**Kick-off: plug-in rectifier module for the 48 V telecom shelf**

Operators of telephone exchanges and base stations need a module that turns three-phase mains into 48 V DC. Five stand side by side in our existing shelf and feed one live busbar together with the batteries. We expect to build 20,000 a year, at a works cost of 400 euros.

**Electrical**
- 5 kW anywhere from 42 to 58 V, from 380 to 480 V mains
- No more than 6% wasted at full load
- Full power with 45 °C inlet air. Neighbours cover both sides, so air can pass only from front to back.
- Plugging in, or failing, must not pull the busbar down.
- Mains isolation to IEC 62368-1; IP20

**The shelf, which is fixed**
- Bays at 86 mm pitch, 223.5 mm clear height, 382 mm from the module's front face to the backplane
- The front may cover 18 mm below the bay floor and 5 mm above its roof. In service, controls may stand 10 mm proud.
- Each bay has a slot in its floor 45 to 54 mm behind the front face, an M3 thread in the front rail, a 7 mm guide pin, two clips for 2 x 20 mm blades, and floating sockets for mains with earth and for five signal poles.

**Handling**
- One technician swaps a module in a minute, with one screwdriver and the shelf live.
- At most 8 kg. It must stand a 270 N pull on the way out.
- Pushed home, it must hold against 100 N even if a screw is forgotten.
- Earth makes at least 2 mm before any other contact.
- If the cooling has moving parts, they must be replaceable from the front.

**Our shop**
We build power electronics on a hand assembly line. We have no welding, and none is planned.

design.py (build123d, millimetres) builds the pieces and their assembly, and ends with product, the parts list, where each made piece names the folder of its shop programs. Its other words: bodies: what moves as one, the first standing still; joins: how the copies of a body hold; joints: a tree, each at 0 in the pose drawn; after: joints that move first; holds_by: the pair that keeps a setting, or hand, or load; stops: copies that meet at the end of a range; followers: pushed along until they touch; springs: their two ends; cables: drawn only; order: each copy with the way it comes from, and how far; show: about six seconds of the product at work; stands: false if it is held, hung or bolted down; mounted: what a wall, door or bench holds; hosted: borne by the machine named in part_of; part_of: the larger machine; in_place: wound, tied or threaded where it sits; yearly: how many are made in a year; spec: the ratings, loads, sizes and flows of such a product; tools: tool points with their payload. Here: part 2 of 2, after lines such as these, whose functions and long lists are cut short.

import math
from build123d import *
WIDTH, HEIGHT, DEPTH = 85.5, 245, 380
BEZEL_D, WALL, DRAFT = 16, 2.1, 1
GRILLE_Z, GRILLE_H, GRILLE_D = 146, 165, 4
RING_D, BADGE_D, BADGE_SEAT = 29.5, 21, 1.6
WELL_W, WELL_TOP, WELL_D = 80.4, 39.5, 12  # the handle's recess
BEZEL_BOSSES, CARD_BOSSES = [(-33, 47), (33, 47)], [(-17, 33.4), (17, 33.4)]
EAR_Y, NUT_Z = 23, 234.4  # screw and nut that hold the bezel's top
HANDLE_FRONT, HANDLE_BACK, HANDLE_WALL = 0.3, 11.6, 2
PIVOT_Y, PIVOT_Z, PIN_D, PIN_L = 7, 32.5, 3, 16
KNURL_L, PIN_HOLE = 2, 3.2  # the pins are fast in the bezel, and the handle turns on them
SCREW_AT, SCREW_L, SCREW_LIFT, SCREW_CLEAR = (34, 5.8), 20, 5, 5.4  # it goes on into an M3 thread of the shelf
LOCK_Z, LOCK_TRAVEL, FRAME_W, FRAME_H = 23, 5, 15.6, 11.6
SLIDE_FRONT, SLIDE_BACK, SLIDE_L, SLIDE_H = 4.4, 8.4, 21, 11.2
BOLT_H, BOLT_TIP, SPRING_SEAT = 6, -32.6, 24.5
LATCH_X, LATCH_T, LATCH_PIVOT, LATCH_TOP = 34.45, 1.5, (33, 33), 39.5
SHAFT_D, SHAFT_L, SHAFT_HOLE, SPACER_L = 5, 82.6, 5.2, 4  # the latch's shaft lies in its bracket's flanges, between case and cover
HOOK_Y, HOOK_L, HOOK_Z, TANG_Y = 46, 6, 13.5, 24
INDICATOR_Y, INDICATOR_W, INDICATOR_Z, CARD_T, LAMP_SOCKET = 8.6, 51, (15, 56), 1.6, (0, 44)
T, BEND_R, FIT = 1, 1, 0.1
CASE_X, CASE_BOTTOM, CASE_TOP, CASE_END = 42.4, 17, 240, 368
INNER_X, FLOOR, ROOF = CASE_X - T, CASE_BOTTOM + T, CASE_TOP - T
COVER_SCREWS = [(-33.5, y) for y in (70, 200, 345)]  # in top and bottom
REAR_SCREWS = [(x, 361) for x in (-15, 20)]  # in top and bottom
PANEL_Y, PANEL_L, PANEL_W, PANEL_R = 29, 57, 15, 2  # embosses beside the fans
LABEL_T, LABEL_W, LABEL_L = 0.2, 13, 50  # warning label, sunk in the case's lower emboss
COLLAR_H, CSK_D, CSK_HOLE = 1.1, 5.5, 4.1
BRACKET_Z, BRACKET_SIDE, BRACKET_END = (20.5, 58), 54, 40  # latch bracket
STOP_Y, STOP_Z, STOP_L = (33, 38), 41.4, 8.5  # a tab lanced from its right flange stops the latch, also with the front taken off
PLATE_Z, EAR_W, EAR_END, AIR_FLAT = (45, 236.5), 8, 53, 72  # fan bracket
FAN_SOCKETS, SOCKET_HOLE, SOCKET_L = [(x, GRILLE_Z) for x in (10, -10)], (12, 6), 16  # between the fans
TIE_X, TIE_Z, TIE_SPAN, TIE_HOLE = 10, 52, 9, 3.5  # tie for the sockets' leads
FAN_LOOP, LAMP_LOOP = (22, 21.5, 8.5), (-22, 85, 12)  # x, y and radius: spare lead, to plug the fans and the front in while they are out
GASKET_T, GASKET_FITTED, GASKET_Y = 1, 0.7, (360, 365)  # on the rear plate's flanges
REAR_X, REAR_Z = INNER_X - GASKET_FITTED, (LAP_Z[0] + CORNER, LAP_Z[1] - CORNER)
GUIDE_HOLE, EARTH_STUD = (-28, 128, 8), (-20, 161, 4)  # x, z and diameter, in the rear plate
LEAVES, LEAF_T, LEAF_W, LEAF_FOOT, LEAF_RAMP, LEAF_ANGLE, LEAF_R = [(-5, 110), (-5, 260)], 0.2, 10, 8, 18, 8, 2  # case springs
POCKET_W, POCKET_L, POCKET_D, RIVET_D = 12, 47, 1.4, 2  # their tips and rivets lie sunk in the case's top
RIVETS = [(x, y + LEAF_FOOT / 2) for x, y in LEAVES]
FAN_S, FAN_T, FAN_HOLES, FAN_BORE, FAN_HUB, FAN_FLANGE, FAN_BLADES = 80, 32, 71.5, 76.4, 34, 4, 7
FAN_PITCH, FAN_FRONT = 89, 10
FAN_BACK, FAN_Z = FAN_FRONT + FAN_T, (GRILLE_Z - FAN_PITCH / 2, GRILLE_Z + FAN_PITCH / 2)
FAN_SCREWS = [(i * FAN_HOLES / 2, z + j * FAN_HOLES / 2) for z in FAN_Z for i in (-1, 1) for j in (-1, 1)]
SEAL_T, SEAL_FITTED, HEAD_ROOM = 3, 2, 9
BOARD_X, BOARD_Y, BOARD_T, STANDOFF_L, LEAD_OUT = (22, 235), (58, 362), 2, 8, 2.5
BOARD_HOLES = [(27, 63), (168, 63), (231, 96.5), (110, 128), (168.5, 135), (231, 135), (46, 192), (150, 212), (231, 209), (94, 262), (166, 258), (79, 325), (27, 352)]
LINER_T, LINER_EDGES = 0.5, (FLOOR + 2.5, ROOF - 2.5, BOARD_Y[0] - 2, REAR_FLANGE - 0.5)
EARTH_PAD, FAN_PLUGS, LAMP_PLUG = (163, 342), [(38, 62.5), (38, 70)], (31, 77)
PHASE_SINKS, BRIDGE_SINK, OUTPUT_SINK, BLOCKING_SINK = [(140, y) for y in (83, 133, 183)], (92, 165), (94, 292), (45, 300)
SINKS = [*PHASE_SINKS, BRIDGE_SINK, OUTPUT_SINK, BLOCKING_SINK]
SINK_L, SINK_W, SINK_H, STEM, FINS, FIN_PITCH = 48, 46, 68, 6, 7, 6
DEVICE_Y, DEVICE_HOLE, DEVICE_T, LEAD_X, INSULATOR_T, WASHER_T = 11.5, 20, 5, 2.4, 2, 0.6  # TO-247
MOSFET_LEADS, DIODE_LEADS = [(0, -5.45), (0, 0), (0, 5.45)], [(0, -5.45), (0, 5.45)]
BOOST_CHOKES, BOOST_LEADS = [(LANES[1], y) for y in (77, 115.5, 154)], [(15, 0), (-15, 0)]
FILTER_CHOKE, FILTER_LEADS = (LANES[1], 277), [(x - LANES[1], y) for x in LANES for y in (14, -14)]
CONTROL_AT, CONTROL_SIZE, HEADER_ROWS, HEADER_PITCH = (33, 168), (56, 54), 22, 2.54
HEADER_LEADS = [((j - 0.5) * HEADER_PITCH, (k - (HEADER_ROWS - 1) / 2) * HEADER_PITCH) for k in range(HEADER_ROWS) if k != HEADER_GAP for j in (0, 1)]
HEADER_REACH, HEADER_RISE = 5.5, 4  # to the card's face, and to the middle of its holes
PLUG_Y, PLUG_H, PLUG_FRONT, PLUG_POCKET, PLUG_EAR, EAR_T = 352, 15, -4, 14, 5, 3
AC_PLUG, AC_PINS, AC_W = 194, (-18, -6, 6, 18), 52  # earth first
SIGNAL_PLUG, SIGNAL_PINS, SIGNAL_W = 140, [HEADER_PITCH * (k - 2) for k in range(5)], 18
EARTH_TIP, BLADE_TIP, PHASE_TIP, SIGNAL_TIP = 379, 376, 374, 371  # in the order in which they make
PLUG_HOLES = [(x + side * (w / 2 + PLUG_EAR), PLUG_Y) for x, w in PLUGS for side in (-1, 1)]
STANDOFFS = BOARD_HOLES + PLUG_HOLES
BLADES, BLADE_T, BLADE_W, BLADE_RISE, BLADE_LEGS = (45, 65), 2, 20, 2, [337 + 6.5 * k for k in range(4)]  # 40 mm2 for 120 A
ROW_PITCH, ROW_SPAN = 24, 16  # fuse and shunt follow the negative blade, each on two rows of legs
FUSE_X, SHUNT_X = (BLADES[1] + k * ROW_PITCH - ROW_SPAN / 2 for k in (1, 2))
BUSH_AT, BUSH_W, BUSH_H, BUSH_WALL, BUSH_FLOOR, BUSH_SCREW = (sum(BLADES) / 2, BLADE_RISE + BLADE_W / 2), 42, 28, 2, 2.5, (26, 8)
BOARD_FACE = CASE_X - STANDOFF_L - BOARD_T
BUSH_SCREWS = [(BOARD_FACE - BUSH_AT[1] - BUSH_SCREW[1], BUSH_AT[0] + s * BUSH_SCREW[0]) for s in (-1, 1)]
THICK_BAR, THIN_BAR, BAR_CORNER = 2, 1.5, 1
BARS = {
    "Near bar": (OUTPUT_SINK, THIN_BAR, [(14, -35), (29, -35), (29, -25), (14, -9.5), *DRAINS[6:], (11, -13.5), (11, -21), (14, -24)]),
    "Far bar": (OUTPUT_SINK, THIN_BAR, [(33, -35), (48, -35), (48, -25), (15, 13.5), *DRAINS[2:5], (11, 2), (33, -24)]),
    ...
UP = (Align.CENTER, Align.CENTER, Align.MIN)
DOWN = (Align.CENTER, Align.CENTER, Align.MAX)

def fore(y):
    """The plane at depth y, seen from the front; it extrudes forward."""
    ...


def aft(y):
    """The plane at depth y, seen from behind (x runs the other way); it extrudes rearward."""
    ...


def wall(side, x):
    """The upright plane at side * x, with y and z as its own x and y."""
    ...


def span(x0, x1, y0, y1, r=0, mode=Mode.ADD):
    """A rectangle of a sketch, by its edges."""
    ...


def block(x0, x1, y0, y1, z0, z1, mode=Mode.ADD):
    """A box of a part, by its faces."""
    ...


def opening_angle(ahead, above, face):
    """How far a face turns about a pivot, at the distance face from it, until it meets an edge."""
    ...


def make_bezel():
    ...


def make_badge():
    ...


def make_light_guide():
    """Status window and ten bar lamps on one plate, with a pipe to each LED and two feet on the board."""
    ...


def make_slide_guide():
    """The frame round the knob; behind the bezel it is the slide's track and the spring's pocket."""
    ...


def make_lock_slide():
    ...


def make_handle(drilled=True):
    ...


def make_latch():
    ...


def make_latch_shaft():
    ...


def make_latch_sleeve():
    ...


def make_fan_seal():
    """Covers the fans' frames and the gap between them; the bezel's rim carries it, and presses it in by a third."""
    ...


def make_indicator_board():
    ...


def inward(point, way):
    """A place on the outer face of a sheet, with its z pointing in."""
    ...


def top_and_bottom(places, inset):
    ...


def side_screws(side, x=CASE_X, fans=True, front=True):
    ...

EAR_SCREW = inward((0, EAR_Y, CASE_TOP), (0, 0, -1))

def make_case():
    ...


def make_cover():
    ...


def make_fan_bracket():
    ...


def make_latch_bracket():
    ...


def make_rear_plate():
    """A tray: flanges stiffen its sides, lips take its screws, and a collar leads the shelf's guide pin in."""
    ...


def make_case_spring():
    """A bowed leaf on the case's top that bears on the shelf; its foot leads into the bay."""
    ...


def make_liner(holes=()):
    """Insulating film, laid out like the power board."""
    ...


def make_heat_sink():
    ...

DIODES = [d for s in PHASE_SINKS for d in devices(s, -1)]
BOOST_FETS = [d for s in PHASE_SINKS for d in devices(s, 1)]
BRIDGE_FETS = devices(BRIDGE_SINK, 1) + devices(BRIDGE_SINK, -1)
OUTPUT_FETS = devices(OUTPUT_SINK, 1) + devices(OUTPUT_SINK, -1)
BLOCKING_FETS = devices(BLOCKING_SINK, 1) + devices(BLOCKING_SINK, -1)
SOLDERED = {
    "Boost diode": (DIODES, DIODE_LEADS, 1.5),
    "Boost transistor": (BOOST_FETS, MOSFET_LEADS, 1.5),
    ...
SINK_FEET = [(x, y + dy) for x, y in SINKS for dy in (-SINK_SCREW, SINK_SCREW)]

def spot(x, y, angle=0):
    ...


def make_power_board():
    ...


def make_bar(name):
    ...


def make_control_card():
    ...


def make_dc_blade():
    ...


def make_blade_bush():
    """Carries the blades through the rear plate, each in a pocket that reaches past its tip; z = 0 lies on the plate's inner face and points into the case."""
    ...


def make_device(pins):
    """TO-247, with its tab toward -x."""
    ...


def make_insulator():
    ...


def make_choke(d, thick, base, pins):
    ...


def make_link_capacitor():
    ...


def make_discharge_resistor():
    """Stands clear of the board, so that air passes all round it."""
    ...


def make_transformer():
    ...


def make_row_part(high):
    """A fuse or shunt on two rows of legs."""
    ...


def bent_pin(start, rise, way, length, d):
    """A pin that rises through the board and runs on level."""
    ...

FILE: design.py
def make_card_header():
    with BuildPart() as header:
        block(2.5 - HEADER_REACH, -HEADER_REACH, -HEADER_ROWS * HEADER_PITCH / 2, HEADER_ROWS * HEADER_PITCH / 2, 0, HEADER_RISE + HEADER_PITCH)
        for x, y in HEADER_LEADS:
            bent_pin((x, y), HEADER_RISE + x, (-1, 0, 0), x + HEADER_REACH + CARD_T + 1, 0.8)
    return header.part

def make_contacts(pins, d, tips):
    with BuildPart() as contacts:
        for x, tip in zip(pins, tips):
            bent_pin((x, 0), PLUG_H / 2, (0, 1, 0), tip - PLUG_Y, d)
    return contacts.part


def make_plug(width, contacts, wells, well):
    """With two ears for screws; its pins stand in wells that no finger enters."""
    with BuildPart() as plug:
        with BuildSketch(aft(PLUG_FRONT)):
            span(-width / 2, width / 2, 0, PLUG_H, 1)
        extrude(amount=DEPTH - PLUG_Y - PLUG_FRONT)
        with BuildSketch():
            SlotCenterToCenter(width + 2 * PLUG_EAR, -2 * PLUG_FRONT)
            with GridLocations(width + 2 * PLUG_EAR, 1, 2, 1):
                Circle(1.6, mode=Mode.SUBTRACT)
        extrude(amount=EAR_T)
        with BuildSketch(fore(DEPTH - PLUG_Y)), Locations([(x, PLUG_H / 2) for x in wells]):
            RectangleRounded(*well, 2)
        extrude(amount=PLUG_POCKET, taper=2, mode=Mode.SUBTRACT)
        add(contacts, mode=Mode.SUBTRACT)
    return plug.part


def make_fan_socket():
    """Snaps into the fan bracket from the front, by two ears; with the fan's plug in it"""
    half = SOCKET_HOLE[0] / 2
    with BuildPart() as socket:
        with BuildSketch():
            with BuildLine():
                Polyline((0, -SOCKET_L / 2), (half - 2, -SOCKET_L / 2), (half - 2, -1.2), (half + 1, -1.2), (half + 1, 0), (half - 2, 0), (half - 2, 7), (half - 0.9, 3), (half - 0.9, 0.3),
                         (half - 0.1, 0.3), (half - 0.1, T + 0.05), (half + 0.5, T + 0.05), (half - 1.2, SOCKET_L / 2), (0, SOCKET_L / 2))
                mirror(about=Plane.YZ)
            make_face()
        extrude(amount=SOCKET_HOLE[1] / 2 - 0.15, both=True)
    return socket.part


def make_fan_frame():
    """With closed corners; the outlet, with the struts, lies on z = 0."""
    with BuildPart() as frame:
        with BuildSketch(Plane.XY, Plane.XY.offset(FAN_T - FAN_FLANGE)):
            RectangleRounded(FAN_S, FAN_S, 3.5)
        extrude(amount=FAN_FLANGE)
        with GridLocations(FAN_HOLES, FAN_HOLES, 2, 2):
            Cylinder(4.2, FAN_T, align=UP)
            Cylinder(2.15, FAN_T, align=UP, mode=Mode.SUBTRACT)
        Cylinder(FAN_S / 2 - 0.2, FAN_T, align=UP)
        Cylinder(FAN_BORE / 2, FAN_T, align=UP, mode=Mode.SUBTRACT)
        Cylinder(FAN_HUB / 2, 3, align=UP)
        with PolarLocations(0, 2):
            Box(FAN_BORE + 1, 4, 3, align=UP, rotation=(0, 0, 45))
            Box(FAN_BORE + 1, 4, 3, align=UP, rotation=(0, 0, -45))
    return frame.part


def make_fan_rotor():
    low, high, tip = 3.4, FAN_T - 0.5, FAN_BORE / 2 - 1
    with BuildPart() as blade:
        for r, lean in ((FAN_HUB / 2 - 5, 62), (tip + 2, 40)):
            c, s = math.cos(math.radians(lean)), math.sin(math.radians(lean))
            half = 0.45 * (high - low) / s
            with BuildSketch(Plane((r, 0, (low + high) / 2), (0, c, s), (1, 0, 0))):
                with BuildLine():
                    ThreePointArc((-half, 0), (0, half * 0.14 + 1.2), (half, 0))
                    ThreePointArc((half, 0), (0, half * 0.14), (-half, 0))
                make_face()
        loft()
        Cylinder(tip, FAN_T, align=UP, mode=Mode.INTERSECT)
    with BuildPart() as rotor:
        with Locations((0, 0, low)):
            Cylinder(FAN_HUB / 2, high - low, align=UP)
        fillet(rotor.edges().group_by(Axis.Z)[-1], 1.4)
        with PolarLocations(0, FAN_BLADES):
            add(blade.part)
    return rotor.part


def cross_recess(z, size):
    with BuildSketch(Plane.XY.offset(z).reverse()) as cross:
        Rectangle(size, size / 4)
        Rectangle(size / 4, size)
    extrude(cross.sketch, size / 2, taper=8, mode=Mode.SUBTRACT)


def make_pan_screw(d, length, head, high, point=0.3):
    with BuildPart() as screw:
        Cylinder(head / 2, high, align=UP)
        fillet(screw.edges().group_by(Axis.Z)[-1], high * 0.55)
        Cylinder(d / 2, length, align=DOWN)
        chamfer(screw.edges().group_by(Axis.Z)[0], point)
        cross_recess(high, d)
    return screw.part


def make_flush_screw(length):
    """M3 with an undercut countersunk head, for thin sheet."""
    with BuildPart() as screw:
        Cone(CSK_HOLE / 2, CSK_D / 2, (CSK_D - CSK_HOLE) / 2, align=DOWN)
        Cylinder(1.5, length, align=DOWN)
        chamfer(screw.edges().group_by(Axis.Z)[0], 0.3)
        cross_recess(0, 2.8)
    return screw.part


def make_captive_screw():
    """M3 with a waisted shank, as DIN 7964, and a tall head with cross and slot."""
    with BuildPart() as screw:
        Cylinder(3.6, 8, align=UP)
        chamfer(screw.edges().group_by(Axis.Z)[-1], 0.4)
        Cylinder(1.1, SCREW_L, align=DOWN)
        with Locations((0, 0, -SCREW_L)):
            Cylinder(1.5, 5, align=UP)
        cross_recess(8, 3.8)
        with Locations((0, 0, 8)):
            Box(8, 0.9, 1.2, align=DOWN, mode=Mode.SUBTRACT)
    return screw.part


def make_tube(outside, bore, length):
    with BuildPart() as tube:
        Cylinder(outside / 2, length, align=UP)
        if bore:
            Cylinder(bore / 2, length, align=UP, mode=Mode.SUBTRACT)
    return tube.part


def make_nut(d, flats, high):
    with BuildPart() as nut:
        with BuildSketch():
            RegularPolygon(flats / 2, 6, major_radius=False, rotation=90)
            Circle(d / 2, mode=Mode.SUBTRACT)
        extrude(amount=high)
    return nut.part


def make_pivot_pin():
    """A straight knurl at its outer end bites in the bezel's side; the plain shank carries the handle and rests in the lock panel's wall."""
    with BuildPart() as pin:
        Cylinder(PIN_D / 2, PIN_L, align=UP)
        chamfer(pin.edges().filter_by(GeomType.CIRCLE), 0.3)
        with BuildSketch(Plane.XY.offset(0.3)), PolarLocations(PIN_D / 2 - 0.15, 18):
            RegularPolygon(0.2, 4)
        extrude(amount=KNURL_L - 0.3)
    return pin.part


def make_rivet():
    """As set, with a domed head at each end."""
    grip = T + LEAF_T
    with BuildPart() as rivet:
        with BuildSketch(Plane.XZ):
            with BuildLine():
                TangentArc((0, 1.2), (1.75, 0), tangent=(1, 0))
                TangentArc((0, -grip - 1.2), (1.75, -grip), tangent=(1, 0))
                Polyline((1.75, 0), (RIVET_D / 2, 0), (RIVET_D / 2, -grip), (1.75, -grip))
                Line((0, 1.2), (0, -grip - 1.2))
            make_face()
        revolve()
    return rivet.part

def make_cable_tie():
    """Closed through two holes of the fan bracket, round the leads behind it."""
    with BuildPart() as tie:
        with BuildSketch():
            span(-TIE_SPAN / 2 - 0.5, TIE_SPAN / 2 + 0.5, -1, T + 4, 2)
            span(-TIE_SPAN / 2 + 0.5, TIE_SPAN / 2 - 0.5, 0, T + 3, 1, Mode.SUBTRACT)
        extrude(amount=1.25, both=True)
        block(-2.2, 2.2, T + 3, T + 6.6, -2.3, 2.3)
    return tie.part

def make_earth_lug():
    with BuildPart() as lug:
        Cylinder(4, 0.8, align=UP)
        block(-2, 2, 0, -8, 0, 0.8)
        with Locations(fore(-6) * Pos(0, 2)):
            Cylinder(2, 7, align=UP)
        Cylinder(2.15, 0.8, align=UP, mode=Mode.SUBTRACT)
    return lug.part


# Coil springs: wire, outside diameter, active coils, free and fitted length
LOCK_SPRING_AT = ((SLIDE_L - LOCK_TRAVEL) / 2, (SLIDE_FRONT + SLIDE_BACK) / 2, LOCK_Z)
LOCK_SPRING = (0.4, 3.6, 12, 22, SPRING_SEAT - LOCK_SPRING_AT[0])
LATCH_SPRING = (0.6, 6, 8, 24, BRACKET_Z[1] - T - LATCH_TOP)


def make_spring(wire, outside, coils, free, fitted):
    return make_tube(outside, outside - 2 * wire, fitted)


if __name__ == "__main__":
    board = Pos(BOARD_FACE, 0, 0) * Rot(0, -90, 0)  # the power board's top face
    under_board = board * Pos(0, 0, -BOARD_T)
    on_board = lambda name: [board * spot(*p) for p in SOLDERED[name][0]]
    all_devices = [board * spot(*p) for p in DIODES + BOOST_FETS + BRIDGE_FETS + OUTPUT_FETS + BLOCKING_FETS]
    through_sinks = [board * Plane.YZ.offset(x).location * Pos(y + dy, DEVICE_HOLE) for x, y in SINKS for dy in (-DEVICE_Y, DEVICE_Y)]
    stack = STEM / 2 + INSULATOR_T + DEVICE_T
    front = lambda x, y, z: fore(y).location * Pos(x, z)
    rear = lambda x, y, z: aft(y).location * Pos(-x, z)
    flip = Rot(180, 0, 0)
    on_shaft = lambda x, way: inward((x, *LATCH_PIVOT), (way, 0, 0))
    stud = front(EARTH_STUD[0], CASE_END - T, EARTH_STUD[1])
    fans = [front(0, FAN_BACK, z) for z in FAN_Z]
    case_screws = [*side_screws(-1), *side_screws(1), *top_and_bottom(REAR_SCREWS, 0), *top_and_bottom(COVER_SCREWS, 0)]
    thick_bars, thin_bars = (under_board * Pos(0, 0, -thick) for thick in (THICK_BAR, THIN_BAR))
    both_sides = [thin_bars, under_board * Pos(2 * OUTPUT_SINK[0], 0) * Rot(0, 180, 0)]
    sink_screws = [face * Pos(at) * flip for face, feet in ((under_board, SINK_FEET[:-4]), (thick_bars, SINK_FEET[-4:])) for at in feet]

    frame, rotor, sink, blade, pin = make_fan_frame(), make_fan_rotor(), make_heat_sink(), make_dc_blade(), make_pivot_pin()
    mosfet, diode, insulator = make_device(MOSFET_LEADS), make_device(DIODE_LEADS), make_insulator()
    choke, capacitor, transformer = make_choke(56, 32, (40, 30), BOOST_LEADS), make_link_capacitor(), make_transformer()
    ac_contacts, signal_contacts = make_contacts(AC_PINS, 3, [EARTH_TIP] + 3 * [PHASE_TIP]), make_contacts(SIGNAL_PINS, 0.8, 5 * [SIGNAL_TIP])
    flush, (board_screw, long_screw, device_screw) = make_flush_screw(4), [make_pan_screw(3, length, 5.6, 2.4) for length in (8, 10, 25)]
    fan_screw, tapping, small_tapping = make_pan_screw(4, 35, 8, 3.1, 0.45), make_pan_screw(2.9, 9.5, 5.5, 2.4, 1.1), make_pan_screw(2.2, 6.5, 4.2, 1.8, 0.9)
    nut, washer, standoff = make_nut(3, 5.5, 2.4), make_tube(7, 3.2, WASHER_T), make_tube(4.2, 3, STANDOFF_L)

    assembly = Compound(children=[
        Location() * make_bezel(),  # Bezel-1
        front(0, BADGE_SEAT, GRILLE_Z) * make_badge(),  # Badge-1
        Location() * make_light_guide(),  # Light guide-1
        Location() * make_slide_guide(),  # Slide guide-1
        Location() * make_lock_slide(),  # Lock slide-1
        inward(LOCK_SPRING_AT, (1, 0, 0)) * make_spring(*LOCK_SPRING),  # Lock spring-1
        front(0, INDICATOR_Y + CARD_T, 0) * make_indicator_board(),  # Indicator board-1
        *[rear(x, INDICATOR_Y + CARD_T, z) * small_tapping for x, z in CARD_BOSSES],  # Indicator screw
        Location() * make_handle(),  # Handle-1
        *[inward((s * (CASE_X - 0.1), PIVOT_Y, PIVOT_Z), (-s, 0, 0)) * pin for s in (-1, 1)],  # Pivot pin
        front(SCREW_AT[0], HANDLE_FRONT, SCREW_AT[1]) * Rot(0, 0, 60) * make_captive_screw(),  # Captive screw-1
        Location() * make_latch_bracket(),  # Latch bracket-1
        *[rear(x, BEZEL_D + T, z) * tapping for x, z in BEZEL_BOSSES],  # Bezel screw
        on_shaft(0, 1) * make_latch_shaft(),  # Latch shaft-1
        on_shaft(INNER_X - T - COLLAR_H, -1) * make_tube(10, 5.3, SPACER_L),  # Latch spacer-1
        wall(1, LATCH_X - LATCH_T / 2).location * make_latch(),  # Latch-1
        on_shaft(LATCH_X - LATCH_T / 2 - 0.2, -1) * make_latch_sleeve(),  # Latch sleeve-1
        Pos(LATCH_X, TANG_Y, LATCH_TOP) * make_spring(*LATCH_SPRING),  # Latch spring-1
        Pos(0, EAR_Y, NUT_Z) * nut,  # Bezel nut-1
        EAR_SCREW * flip * make_flush_screw(8),  # Top screw-1
        Location() * make_case(),  # Case-1
        Pos(CASE_X - T + LABEL_T / 2, PANEL_Y, FAN_Z[0]) * Box(LABEL_T, LABEL_W, LABEL_L),  # Warning label-1
        *[Pos(x, y, CASE_TOP - POCKET_D) * Rot(0, 0, 180) * make_case_spring() for x, y in LEAVES],  # Case spring
        *[Pos(x, y, CASE_TOP - POCKET_D + LEAF_T) * make_rivet() for x, y in RIVETS],  # Spring rivet
        Location() * make_cover(),  # Cover-1
        Location() * make_rear_plate(),  # Rear plate-1
        *[Pos(side * (REAR_X + GASKET_T / 2), sum(GASKET_Y) / 2, sum(REAR_Z) / 2) * Box(GASKET_T, GASKET_Y[1] - GASKET_Y[0], 215) for side in (-1, 1)],  # Rear gasket
        Location() * make_fan_bracket(),  # Fan bracket-1
        *[p * flip * flush for p in case_screws],  # Case screw
        *[p * frame for p in fans],  # Fan frame
        *[p * rotor for p in fans],  # Fan rotor
        *[front(x, FAN_FRONT, z) * fan_screw for x, z in FAN_SCREWS],  # Fan screw
        front(0, FAN_FRONT - SEAL_FITTED + SEAL_T, GRILLE_Z) * make_fan_seal(),  # Fan seal-1
        *[Pos(x, FAN_BACK, z) * make_fan_socket() for x, z in FAN_SOCKETS],  # Fan socket
        Pos(TIE_X, FAN_BACK, TIE_Z) * make_cable_tie(),  # Cable tie-1
        Pos(INNER_X, 0, 0) * Rot(0, -90, 0) * make_liner(STANDOFFS),  # Case liner-1
        Pos(LINER_T - INNER_X, 0, 0) * Rot(0, -90, 0) * make_liner(),  # Cover liner-1
        *[under_board * Pos(x, y, -STANDOFF_L) * standoff for x, y in STANDOFFS],  # Standoff
        under_board * make_power_board(),  # Power board-1
        *[p * make_bar("Near bar") for p in both_sides],  # Near bar
        *[p * make_bar("Far bar") for p in both_sides],  # Far bar
        thick_bars * make_bar("Return bar"),  # Return bar-1
        thick_bars * make_bar("Tap bar"),  # Tap bar-1
        thin_bars * make_bar("Positive bar"),  # Positive bar-1
        *[thick_bars * Pos(x, 0) * make_bar("Link bar") for x in (0, ROW_PITCH)],  # Link bar
        *[board * Pos(x, y) * board_screw for x, y in BOARD_HOLES],  # Board screw
        *[board * Pos(x, y, EAR_T) * long_screw for x, y in PLUG_HOLES],  # Plug screw
        *[board * Pos(x, y) * sink for x, y in SINKS],  # Heat sink
        *[p * long_screw for p in sink_screws],  # Sink screw
        *[p * insulator for p in all_devices],  # Insulator
        *[p * diode for p in on_board("Boost diode")],  # Boost diode
        *[p * mosfet for p in on_board("Boost transistor")],  # Boost transistor
        *[p * mosfet for p in on_board("Bridge transistor")],  # Bridge transistor
        *[p * mosfet for p in on_board("Output transistor")],  # Output transistor
        *[p * mosfet for p in on_board("Blocking transistor")],  # Blocking transistor
        *[p * side * Pos(0, 0, stack) * washer for side in (Location(), flip) for p in through_sinks],  # Spring washer
        *[p * Pos(0, 0, stack + WASHER_T) * device_screw for p in through_sinks],  # Device screw
        *[p * flip * Pos(0, 0, stack + WASHER_T) * nut for p in through_sinks],  # Device nut
        *[p * choke for p in on_board("Boost choke")],  # Boost choke
        board * spot(*FILTER_CHOKE) * make_choke(54, 26, (54, 36), FILTER_LEADS),  # Filter choke-1
        *[p * capacitor for p in on_board("Link capacitor")],  # Link capacitor
        *[p * make_discharge_resistor() for p in on_board("Discharge resistor")],  # Discharge resistor
        *[p * transformer for p in on_board("Transformer")],  # Transformer
        board * spot(*CONTROL_AT) * make_card_header(),  # Card header-1
        board * spot(*CONTROL_AT) * wall(-1, HEADER_REACH + CARD_T).location * make_control_card(),  # Control card-1
        board * spot(AC_PLUG, PLUG_Y) * make_plug(AC_W, ac_contacts, AC_PINS, (8, 8)),  # AC plug-1
        board * spot(AC_PLUG, PLUG_Y) * ac_contacts,  # AC contacts-1
        board * spot(SIGNAL_PLUG, PLUG_Y) * make_plug(SIGNAL_W, signal_contacts, [0], (SIGNAL_W - 3, 8)),  # Signal plug-1
        board * spot(SIGNAL_PLUG, PLUG_Y) * signal_contacts,  # Signal contacts-1
        *[p * wall(-1, BLADE_T / 2).location * blade for p in on_board("DC blade")],  # DC blade
        board * spot(FUSE_X, 0) * make_row_part(14),  # Output fuse-1
        board * spot(SHUNT_X, 0) * make_row_part(5),  # Shunt-1
        front(BOARD_FACE - BUSH_AT[1], CASE_END - T, BUSH_AT[0]) * Rot(0, 0, 90) * make_blade_bush(),  # Blade bush-1
        *[rear(x, CASE_END, z) * tapping for x, z in BUSH_SCREWS],  # Bush screw
        stud * Pos(0, 0, -T) * make_tube(4, 0, 10),  # Earth stud-1
        stud * Rot(0, 0, 90) * make_earth_lug(),  # Earth lug-1
        stud * Pos(0, 0, 0.8) * make_tube(8, 4.3, 0.5),  # Toothed washer-1
        stud * Pos(0, 0, 1.3) * make_nut(4, 7, 3.2),  # Earth nut-1
    ])


def made(folder, material, finish, **more):
    return {"folder": folder, "material": material, "finish": finish, **more}


def bought(name, material, finish, grams, **more):
    return {"bought": name, "material": material, "finish": finish, "grams": grams, **more}


def m3(start, end):
    return [{"male": True, "d": 3, "pitch": 0.5, "from": [0, 0, start], "to": [0, 0, end]}]


def copies(name, first, last):
    return [f"{name}-{k}" for k in range(first, last + 1)]


def put(names, way, travel):
    return {"put": [names] if isinstance(names, str) else names, "from": way, "travel": travel}


STEEL, GREY, ENAMEL = ("galvanised steel DX51D", "zinc steel"), "#cfd0c8", "#8a4a26 paint"
FAN = "axial fan 80 x 80 x 32, 12 V 11 W, 80 CFM 300 Pa, with speed signal"
AC_NAME, SIGNAL_NAME = "blind-mate plug, 3 poles and earth, 600 V 20 A", "blind-mate signal plug, 5 poles"  # the shelf's sockets float, not these
PAN_SCREW, LONG_SCREW = (bought(f"pan head screw ISO 7045 M3 x {length}, with locking patch", "steel", "zinc steel", 0.8, threads=m3(0, -length)) for length in (8, 10))
FRONT, REAR, LEFT, RIGHT, ABOVE, BELOW = [0, -1, 0], [0, 1, 0], [-1, 0, 0], [1, 0, 0], [0, 0, 1], [0, 0, -1]
SWING = round(90 + opening_angle(PIVOT_Y, WELL_TOP + WELL_D * math.tan(math.radians(DRAFT)) - PIVOT_Z, PIVOT_Y - HANDLE_FRONT), 1)
LATCH_LIFT = round(opening_angle(STOP_Y[1] - LATCH_PIVOT[0], STOP_Z - LATCH_PIVOT[1], LATCH_TOP - LATCH_PIVOT[1]), 1)
SCREW_TURN = SCREW_LIFT / 0.5 * 360
# The devices on each sink's upper and lower face
FOURS = ("Bridge transistor", "Output transistor", "Blocking transistor")
UPPER = copies("Boost transistor", 1, 6) + [c for name in FOURS for c in copies(name, 1, 2)]
LOWER = copies("Boost diode", 1, 6) + [c for name in FOURS for c in copies(name, 3, 4)]
UPPER_PADS = copies("Insulator", 7, 12) + [c for k in (13, 17, 21) for c in copies("Insulator", k, k + 1)]
LOWER_PADS = copies("Insulator", 1, 6) + [c for k in (15, 19, 23) for c in copies("Insulator", k, k + 1)]
BAR_COPIES = [f"{name}-1" for name in BARS] + ["Near bar-2", "Far bar-2", "Link bar-2"]
HEAVY = [*copies("Boost choke", 1, 3), "Filter choke-1", *copies("Link capacitor", 1, 4), *copies("Transformer", 1, 2)]


def sink_group(k):
    """Bolted in a jig that holds the leads on the board's pattern."""
    two = slice(2 * k - 2, 2 * k)
    return {"group": f"sink {k}", "steps": [
        {"put": [f"Heat sink-{k}"]}, put(UPPER_PADS[two], ABOVE, 30), put(UPPER[two], ABOVE, 30),
        put(copies("Spring washer", 1, 12)[two], ABOVE, 30), put(copies("Device screw", 1, 12)[two], ABOVE, 50), put(LOWER_PADS[two], BELOW, 30),
        put(LOWER[two], BELOW, 30), put(copies("Spring washer", 13, 24)[two], BELOW, 30), put(copies("Device nut", 1, 12)[two], BELOW, 30)]}


def cable(d, finish, *points):
    return {"d": d, "finish": finish, "through": [["frame", list(at), list(way)] for at, way in points]}


def down_to(at, height):
    """The end of a cable that comes down onto the power board."""
    return [((BOARD_FACE - height - 10, at[1], at[0]), RIGHT), ((BOARD_FACE - height, at[1], at[0]), RIGHT)]


def lamp_cable():
    """Five cores from the indicator board, under the fan bracket and by a loop, to the power board."""
    (u, v, r), (z, y) = LAMP_LOOP, LAMP_PLUG
    return cable(3, "grey plastic", ((0, BEZEL_D + 0.2, LAMP_SOCKET[1]), REAR), ((0, FAN_BACK - 4, PLATE_Z[0] - 4), REAR),
                 ((u - r, v, z), REAR), ((u, v + r, z), RIGHT), ((0, y, z), RIGHT), *down_to(LAMP_PLUG, 6))

def fan_cables(k, way):
    """Four cores from a fan's frame, by a loop between the fans, to its socket, and from there through the tie to the power board."""
    (x, z), y, (u, v, r) = FAN_SOCKETS[k], FAN_BACK - SOCKET_L, FAN_LOOP
    loop = [((x, v - r / 2), (-way, 0, 0)), ((-way * u, v - r), (-way, 0, 0)), ((-way * (u + r), v), REAR), ((-way * u, v + r), (way, 0, 0)), ((0, y - 2), (way, 0, 0))]
    return [cable(2.6, "black plastic", ((way * 24, y, FAN_Z[k] + way * 31.7), (0, 0, way)), *[((*at, z - way * 2.5), to) for at, to in loop], ((x, FAN_BACK - SOCKET_L / 2, z), REAR)),
            cable(2.6, "black plastic", ((x, FAN_BACK + SOCKET_L / 2, z), REAR), ((x, BOARD_Y[0] - 4, z - 10), BELOW), ((TIE_X + way * 1.4, FAN_BACK + T + 1.5, TIE_Z), BELOW), *down_to(FAN_PLUGS[k], 7))]


product = {
    "name": "48 V 5.8 kW three-phase rectifier module",
    "yearly": 20000,
    "part_of": "rectifier shelf",
    "stands": False,
    "mounted": ["Case-1"],
    "pieces": {
        "Bezel": made("bezel", "PC-ABS V0", GREY + " plastic"),
        "Badge": made("badge", "ABS", "#35ad6b plastic"),
        "Light guide": made("light_guide", "PC", "clear"),
        "Slide guide": made("slide_guide", "PC-ABS V0", GREY + " plastic"),
        "Lock slide": made("lock_slide", "acetal (POM)", "#c4c3b4 plastic"),
        "Lock spring": made("lock_spring", "stainless steel 304", "stainless steel"),
        "Handle": made("handle", "zinc", GREY + " paint"),
        "Latch": made("latch", "structural steel S355", "zinc steel"),
        "Latch shaft": made("latch_shaft", "steel C45", "zinc steel"),
        "Latch sleeve": made("latch_sleeve", "acetal (POM)", "white plastic"),
        "Latch spring": made("latch_spring", "stainless steel 304", "stainless steel"),
        "Latch bracket": made("latch_bracket", *STEEL),
        "Case": made("case", *STEEL),

        "Case spring": made("case_spring", "stainless spring steel 301", "stainless steel"),
        "Cover": made("cover", *STEEL),
        "Rear plate": made("rear_plate", *STEEL),
        "Fan bracket": made("fan_bracket", *STEEL),
        "Fan seal": made("fan_seal", "foam", "black foam"),
        "Case liner": made("case_liner", "PC V0", "black plastic"),
        "Cover liner": made("cover_liner", "PC V0", "black plastic"),
        "Heat sink": made("heat_sink", "aluminium 6063-T6", "aluminium"),
        "DC blade": made("dc_blade", "copper", "tin"),
        **{name: made(name.lower().replace(" ", "_"), "copper", "tin") for name in BARS},
        "Blade bush": made("blade_bush", "PBT-GF30 V0", "black plastic"),
        "Power board": made("power_board", "FR4", "green"),
        "Control card": made("control_card", "FR4", "green"),
        "Indicator board": made("indicator_board", "FR4", "white"),
        "Fan frame": bought(FAN, "pbt, glass-filled", "black plastic", 70),
        "Fan rotor": bought(FAN, "pbt, glass-filled", "#26282b plastic", 60),
        "Boost diode": bought("SiC Schottky diode 1200 V 20 A, TO-247, loss 5 W", "epoxy", "black plastic", 6),
        "Boost transistor": bought("MOSFET 900 V 65 milliohm, TO-247, loss 7 W", "epoxy", "black plastic", 6),
        "Bridge transistor": bought("MOSFET 1200 V 25 milliohm, TO-247, loss 9 W", "epoxy", "black plastic", 6),
        "Output transistor": bought("MOSFET 150 V 2.7 milliohm, TO-247, loss 10 W", "epoxy", "black plastic", 6),
        "Blocking transistor": bought("MOSFET 100 V 2 milliohm, TO-247, loss 4 W", "epoxy", "black plastic", 6),
        "Insulator": bought("alumina insulator for TO-247, 20 x 25 x 2, with thermal grease on both faces", "ceramic", "white plastic", 3.8),
        "Output fuse": bought("board fuse 150 A 80 V DC, loss 4 W", "ceramic", "white plastic", 16),
        "Shunt": bought("shunt resistor 0.2 milliohm, loss 3 W", "manganin in epoxy", "black plastic", 14),
        "Boost choke": bought("powder-core choke 400 uH 15 A, loss 10 W", "enamelled copper on a powder core", ENAMEL, 330),
        "Filter choke": bought("three-phase common-mode choke 2 mH 16 A, loss 6 W", "enamelled copper on ferrite", ENAMEL, 240),
        "Link capacitor": bought("snap-in electrolytic capacitor 560 uF 450 V, 30 x 55", "aluminium", "black plastic", 60),
        "Discharge resistor": bought("metal-oxide resistor 68 kilohm 5 W 500 V, 8 x 24, loss 2.4 W", "ceramic", GREY + " plastic", 3),
        "Transformer": bought("E55 resonant transformer 2.9 kW, 16 to 4 + 4 turns, leakage 11 uH, loss 22 W", "copper on ferrite", "#3a3a3c plastic", 480),
        "Card header": bought("pin header 2x22, 2.54 mm pitch, angled, one pair of pins left out", "brass in PBT", "black plastic", 4),
        "AC plug": bought(AC_NAME, "PBT V0", "black plastic", 25),
        "AC contacts": bought(AC_NAME, "brass", "silver", 9),
        "Signal plug": bought(SIGNAL_NAME, "PBT V0", "black plastic", 14),
        "Signal contacts": bought(SIGNAL_NAME, "brass", "gold", 0.7),
        "Captive screw": bought("captive panel screw M3 x 20, waisted shank, tall head", "stainless steel", "stainless steel", 3, threads=m3(5 - SCREW_L, -SCREW_L)),
        "Case screw": bought("countersunk screw M3 x 4, undercut head, cross recess, with locking patch", "steel", "zinc steel", 0.3, threads=m3(-0.75, -4)),
        "Top screw": bought("countersunk screw M3 x 8, undercut head, cross recess, with locking patch", "steel", "zinc steel", 0.5, threads=m3(-0.75, -8)),
        "Pivot pin": bought("knurled hinge pin for plastics 3 x 16, straight knurl at one end", "steel", "zinc steel", 0.9),
        "Latch spacer": bought("round spacer M5 x 4, bore 5.3, outside 10, nylon", "nylon", "white plastic", 0.3),
        "Fan socket": bought("snap-in panel connector, 4 poles, 3 A", "nylon V0", "black plastic", 1),
        "Rear gasket": bought("fabric-over-foam EMI gasket 1 x 5 x 215, self-adhesive", "foam", "grey fabric", 0.3),
        "Warning label": bought("self-adhesive label 13 x 50, printed: 800 V, unplug and wait 5 minutes before removing the front", "PC", "#f2c318 plastic", 0.2),
        "Cable tie": bought("cable tie 2.5 x 100, nylon, 80 N", "nylon", "black plastic", 0.2, flexible=True),
        "Spring washer": bought("conical spring washer DIN 6796 M3", "spring steel", "zinc steel", 0.15),
        "Earth lug": bought("crimped earth lug for an M4 stud, 2.5 mm2", "copper", "tin", 1),
        "Toothed washer": bought("toothed lock washer DIN 6798 A M4", "spring steel", "zinc steel", 0.1),
        "Standoff": {"bought": "STANDOFF M3x8"},
        "Earth stud": {"bought": "STUD M4x10"},
        "Earth nut": {"bought": "ISO4032 M4"},
        "Bezel nut": {"bought": "ISO4032 M3"},
        "Device nut": {"bought": "ISO4032 M3"},
        "Device screw": {"bought": "ISO7045 M3x25"},
        "Board screw": PAN_SCREW,
        "Sink screw": LONG_SCREW,
        "Plug screw": LONG_SCREW,
        "Fan screw": {"bought": "ISO7045 M4x35", "finish": "blackened steel"},
        "Spring rivet": {"bought": "RIVET 2x1.2"},
        "Bezel screw": {"bought": "TAPPING 2.9x9.5"},
        "Bush screw": {"bought": "TAPPING 2.9x9.5"},
        "Indicator screw": {"bought": "TAPPING 2.2x6.5"},
    },
    "bodies": {"frame": ["Case-1"], "handle": ["Handle-1"], "screw": ["Captive screw-1"], "lock": ["Lock slide-1"], "latch": ["Latch-1"],
               "lower rotor": ["Fan rotor-1"], "upper rotor": ["Fan rotor-2"]},
    "joins": [["Badge-1", "Bezel-1", "glue"], ["Fan seal-1", "Bezel-1", "glue"], ["Bezel nut-1", "Bezel-1", "press"], ["Cable tie-1", "Fan bracket-1", "tie"],
              ["Earth stud-1", "Rear plate-1", "press"],
              ["Case liner-1", "Case-1", "glue"], ["Warning label-1", "Case-1", "glue"], ["Cover liner-1", "Cover-1", "glue"], ["Control card-1", "Card header-1", "solder"],
              *[[c, "Rear plate-1", "glue"] for c in copies("Rear gasket", 1, 2)],
              *[[c, "Bezel-1", "press"] for c in copies("Pivot pin", 1, 2)],
              *[[c, "Fan bracket-1", "snap"] for c in copies("Fan socket", 1, 2)],
              *[[c, "Power board-1", "solder"] for c in BAR_COPIES],
              *[[c, "Power board-1", "glue"] for c in HEAVY],  # silicone, so that the leads carry no weight
              *[[c, "Case-1", "press"] for c in copies("Standoff", 1, len(STANDOFFS))],
              *[[f"{name}-{k + 1}", "Power board-1", "solder"] for name, (places, _, _) in SOLDERED.items() for k in range(len(places))]],
    "joints": [
        {"name": "lock", "type": "slide", "on": "frame", "moves": "lock", "at": [0, SLIDE_FRONT, LOCK_Z], "axis": RIGHT, "range": [0, LOCK_TRAVEL]},
        {"name": "handle", "type": "hinge", "on": "frame", "moves": "handle", "at": [0, PIVOT_Y, PIVOT_Z], "axis": LEFT, "range": [0, SWING],
         "after": {"screw": SCREW_TURN, "lock": LOCK_TRAVEL}, "holds_by": ["Lock slide-1", "Handle-1"]},
        {"name": "screw", "type": "screw", "on": "handle", "moves": "screw", "at": [SCREW_AT[0], 0, SCREW_AT[1]], "axis": FRONT, "pitch": 0.5, "range": [0, SCREW_TURN], "hosted": True},
        {"name": "latch", "type": "hinge", "on": "frame", "moves": "latch", "at": [LATCH_X, *LATCH_PIVOT], "axis": RIGHT, "range": [0, LATCH_LIFT]},
        {"name": "lower fan", "type": "hinge", "on": "frame", "moves": "lower rotor", "at": [0, FAN_BACK, FAN_Z[0]], "axis": FRONT},
        {"name": "upper fan", "type": "hinge", "on": "frame", "moves": "upper rotor", "at": [0, FAN_BACK, FAN_Z[1]], "axis": FRONT}],
    "followers": [{"joint": "latch", "between": ["Latch-1", "Handle-1"], "toward": 1}],
    "stops": [{"joint": "lock", "at": 0, "between": ["Lock slide-1", "Slide guide-1"]}, {"joint": "lock", "at": LOCK_TRAVEL, "between": ["Lock slide-1", "Slide guide-1"]},
              {"joint": "handle", "at": 0, "between": ["Handle-1", "Bezel-1"]}, {"joint": "handle", "at": SWING, "between": ["Handle-1", "Bezel-1"]},
              {"joint": "latch", "at": LATCH_LIFT, "between": ["Latch-1", "Latch bracket-1"]}],
    "springs": [{"copy": "Lock spring-1", "from": ["lock", LOCK_SPRING_AT], "to": ["frame", [SPRING_SEAT, *LOCK_SPRING_AT[1:]]]},
                {"copy": "Latch spring-1", "from": ["latch", [LATCH_X, TANG_Y, LATCH_TOP]], "to": ["frame", [LATCH_X, TANG_Y, BRACKET_Z[1] - T]]}],
    "cables": [*fan_cables(0, 1), *fan_cables(1, -1), lamp_cable(),
               cable(3.4, "green-yellow plastic", ((EARTH_STUD[0] + 13, CASE_END - 3, EARTH_STUD[1]), RIGHT), *down_to(EARTH_PAD, 0))],
    "order": [
        *[sink_group(k) for k in range(1, len(SINKS) + 1)],
        {"group": "control", "steps": [{"put": ["Control card-1"]}, put("Card header-1", ABOVE, 15)]},
        {"group": "board", "steps": [
            {"put": ["Power board-1"]}, put(BAR_COPIES, RIGHT, 10), *[put(f"@sink {k}", LEFT, 80) for k in range(1, len(SINKS) + 1)], put(copies("Sink screw", 1, len(SINK_FEET)), RIGHT, 15),
            put([*HEAVY, *copies("Discharge resistor", 1, 2), *copies("DC blade", 1, 2), "Output fuse-1", "Shunt-1"], LEFT, 80), put("@control", LEFT, 80),
            put(["AC plug-1", "AC contacts-1"], LEFT, 80), put(["Signal plug-1", "Signal contacts-1"], LEFT, 80)]},
        {"group": "rear", "steps": [{"put": ["Rear plate-1"]}, put("Earth stud-1", REAR, 15), put("Blade bush-1", FRONT, 20), put(copies("Bush screw", 1, 2), REAR, 15),
                                    put("Rear gasket-1", LEFT, 5), put("Rear gasket-2", RIGHT, 5)]},
        {"group": "bracket", "steps": [{"put": ["Fan bracket-1"]}, put(copies("Fan socket", 1, 2), FRONT, 15), {"put": ["Cable tie-1"], "in_place": "tied"}]},
        {"group": "latch", "steps": [
            {"put": ["Latch bracket-1"]}, put("Latch spacer-1", LEFT, 12), {"put": ["Latch-1"], "path": [[0, 0, -3], [0, 40, 0]]}, put("Latch sleeve-1", REAR, 20), put("Latch shaft-1", RIGHT, 90)]},
        {"group": "front", "steps": [
            {"put": ["Bezel-1"]}, put("Badge-1", FRONT, 10), put("Fan seal-1", REAR, 30), put("Bezel nut-1", REAR, 15), put("Handle-1", FRONT, 30),
            put("Pivot pin-1", LEFT, 20), put("Pivot pin-2", RIGHT, 20), put("Captive screw-1", FRONT, 25),
            put(["Light guide-1", "Slide guide-1"], REAR, 30), {"put": ["Lock slide-1"], "path": [[4, 0, 0], [0, 30, 0]]}, put("Lock spring-1", REAR, 30),
            put("Indicator board-1", REAR, 30), put(copies("Indicator screw", 1, 2), REAR, 20), put("@latch", REAR, 30), put(copies("Bezel screw", 1, 2), REAR, 40), {"put": ["Latch spring-1"], "path": [[-10, 0, 0], [0, 20, 0]]}]},
        {"group": "cover", "steps": [{"put": ["Cover-1"]}, put("Cover liner-1", RIGHT, 20)]},
        {"put": ["Case-1"]}, put("Warning label-1", RIGHT, 10), put(copies("Standoff", 1, len(STANDOFFS)), RIGHT, 12), put(copies("Case spring", 1, 2), ABOVE, 10), put(copies("Spring rivet", 1, 2), ABOVE, 10), put("Case liner-1", LEFT, 90),
        put("@board", LEFT, 90), put(copies("Board screw", 1, len(BOARD_HOLES)) + copies("Plug screw", 1, len(PLUG_HOLES)), LEFT, 90),
        put("@rear", REAR, 30), put(copies("Case screw", 7, 8), BELOW, 10), put(copies("Case screw", 9, 10), ABOVE, 10),
        put("Earth lug-1", FRONT, 12), put("Toothed washer-1", FRONT, 12), put("Earth nut-1", FRONT, 12),
        put("@bracket", LEFT, 90), put(copies("Case screw", 4, 5), RIGHT, 10),
        put("@cover", LEFT, 30), put(copies("Case screw", 1, 2), LEFT, 10), put(copies("Case screw", 11, 13), BELOW, 10), put(copies("Case screw", 14, 16), ABOVE, 10),
        # The fans are changed from the front, with the cover on
        put(["Fan frame-1", "Fan rotor-1"], FRONT, 40), put(["Fan frame-2", "Fan rotor-2"], FRONT, 40), put(copies("Fan screw", 1, 8), FRONT, 40),
        put("@front", FRONT, 60), put("Case screw-3", LEFT, 10), put("Case screw-6", RIGHT, 10), put("Top screw-1", ABOVE, 15)],
    "show": [{"light": True, "move": {"lower fan": 1440, "upper fan": 1440}, "seconds": 2, "steady": True},
             {"move": {"screw": SCREW_TURN}, "seconds": 1}, {"move": {"lock": LOCK_TRAVEL}, "seconds": 0.5}, {"move": {"handle": 90}, "seconds": 1.2},
             {"move": {"handle": 0}, "seconds": 1}, {"move": {"lock": 0}, "seconds": 0.3}, {"move": {"screw": 0}, "seconds": 0.7}],
    "spec": {
        "size": [WIDTH, DEPTH + 8, HEIGHT], "grams": 6800, "volts": 400, "watts": 5800, "ip": 20,
        "mates": [["Fan bracket-1", "fan 80 seat"], ["Fan frame-1", "fan 80"]],
        "swap": {"pull": FRONT, "grip": "Handle-1", "release": "lock", "tools": True, "undo": ["Captive screw-1"]},
        "air": {"in": FRONT, "watts": 280, "rise": 15, "inlet": 45},
        "amps": {"DC blade-1": 120, "DC blade-2": 120},
        "live": {"AC contacts-1": 400},
        "loads": [{"on": "Handle-1", "newtons": 270, "way": FRONT}]},
}
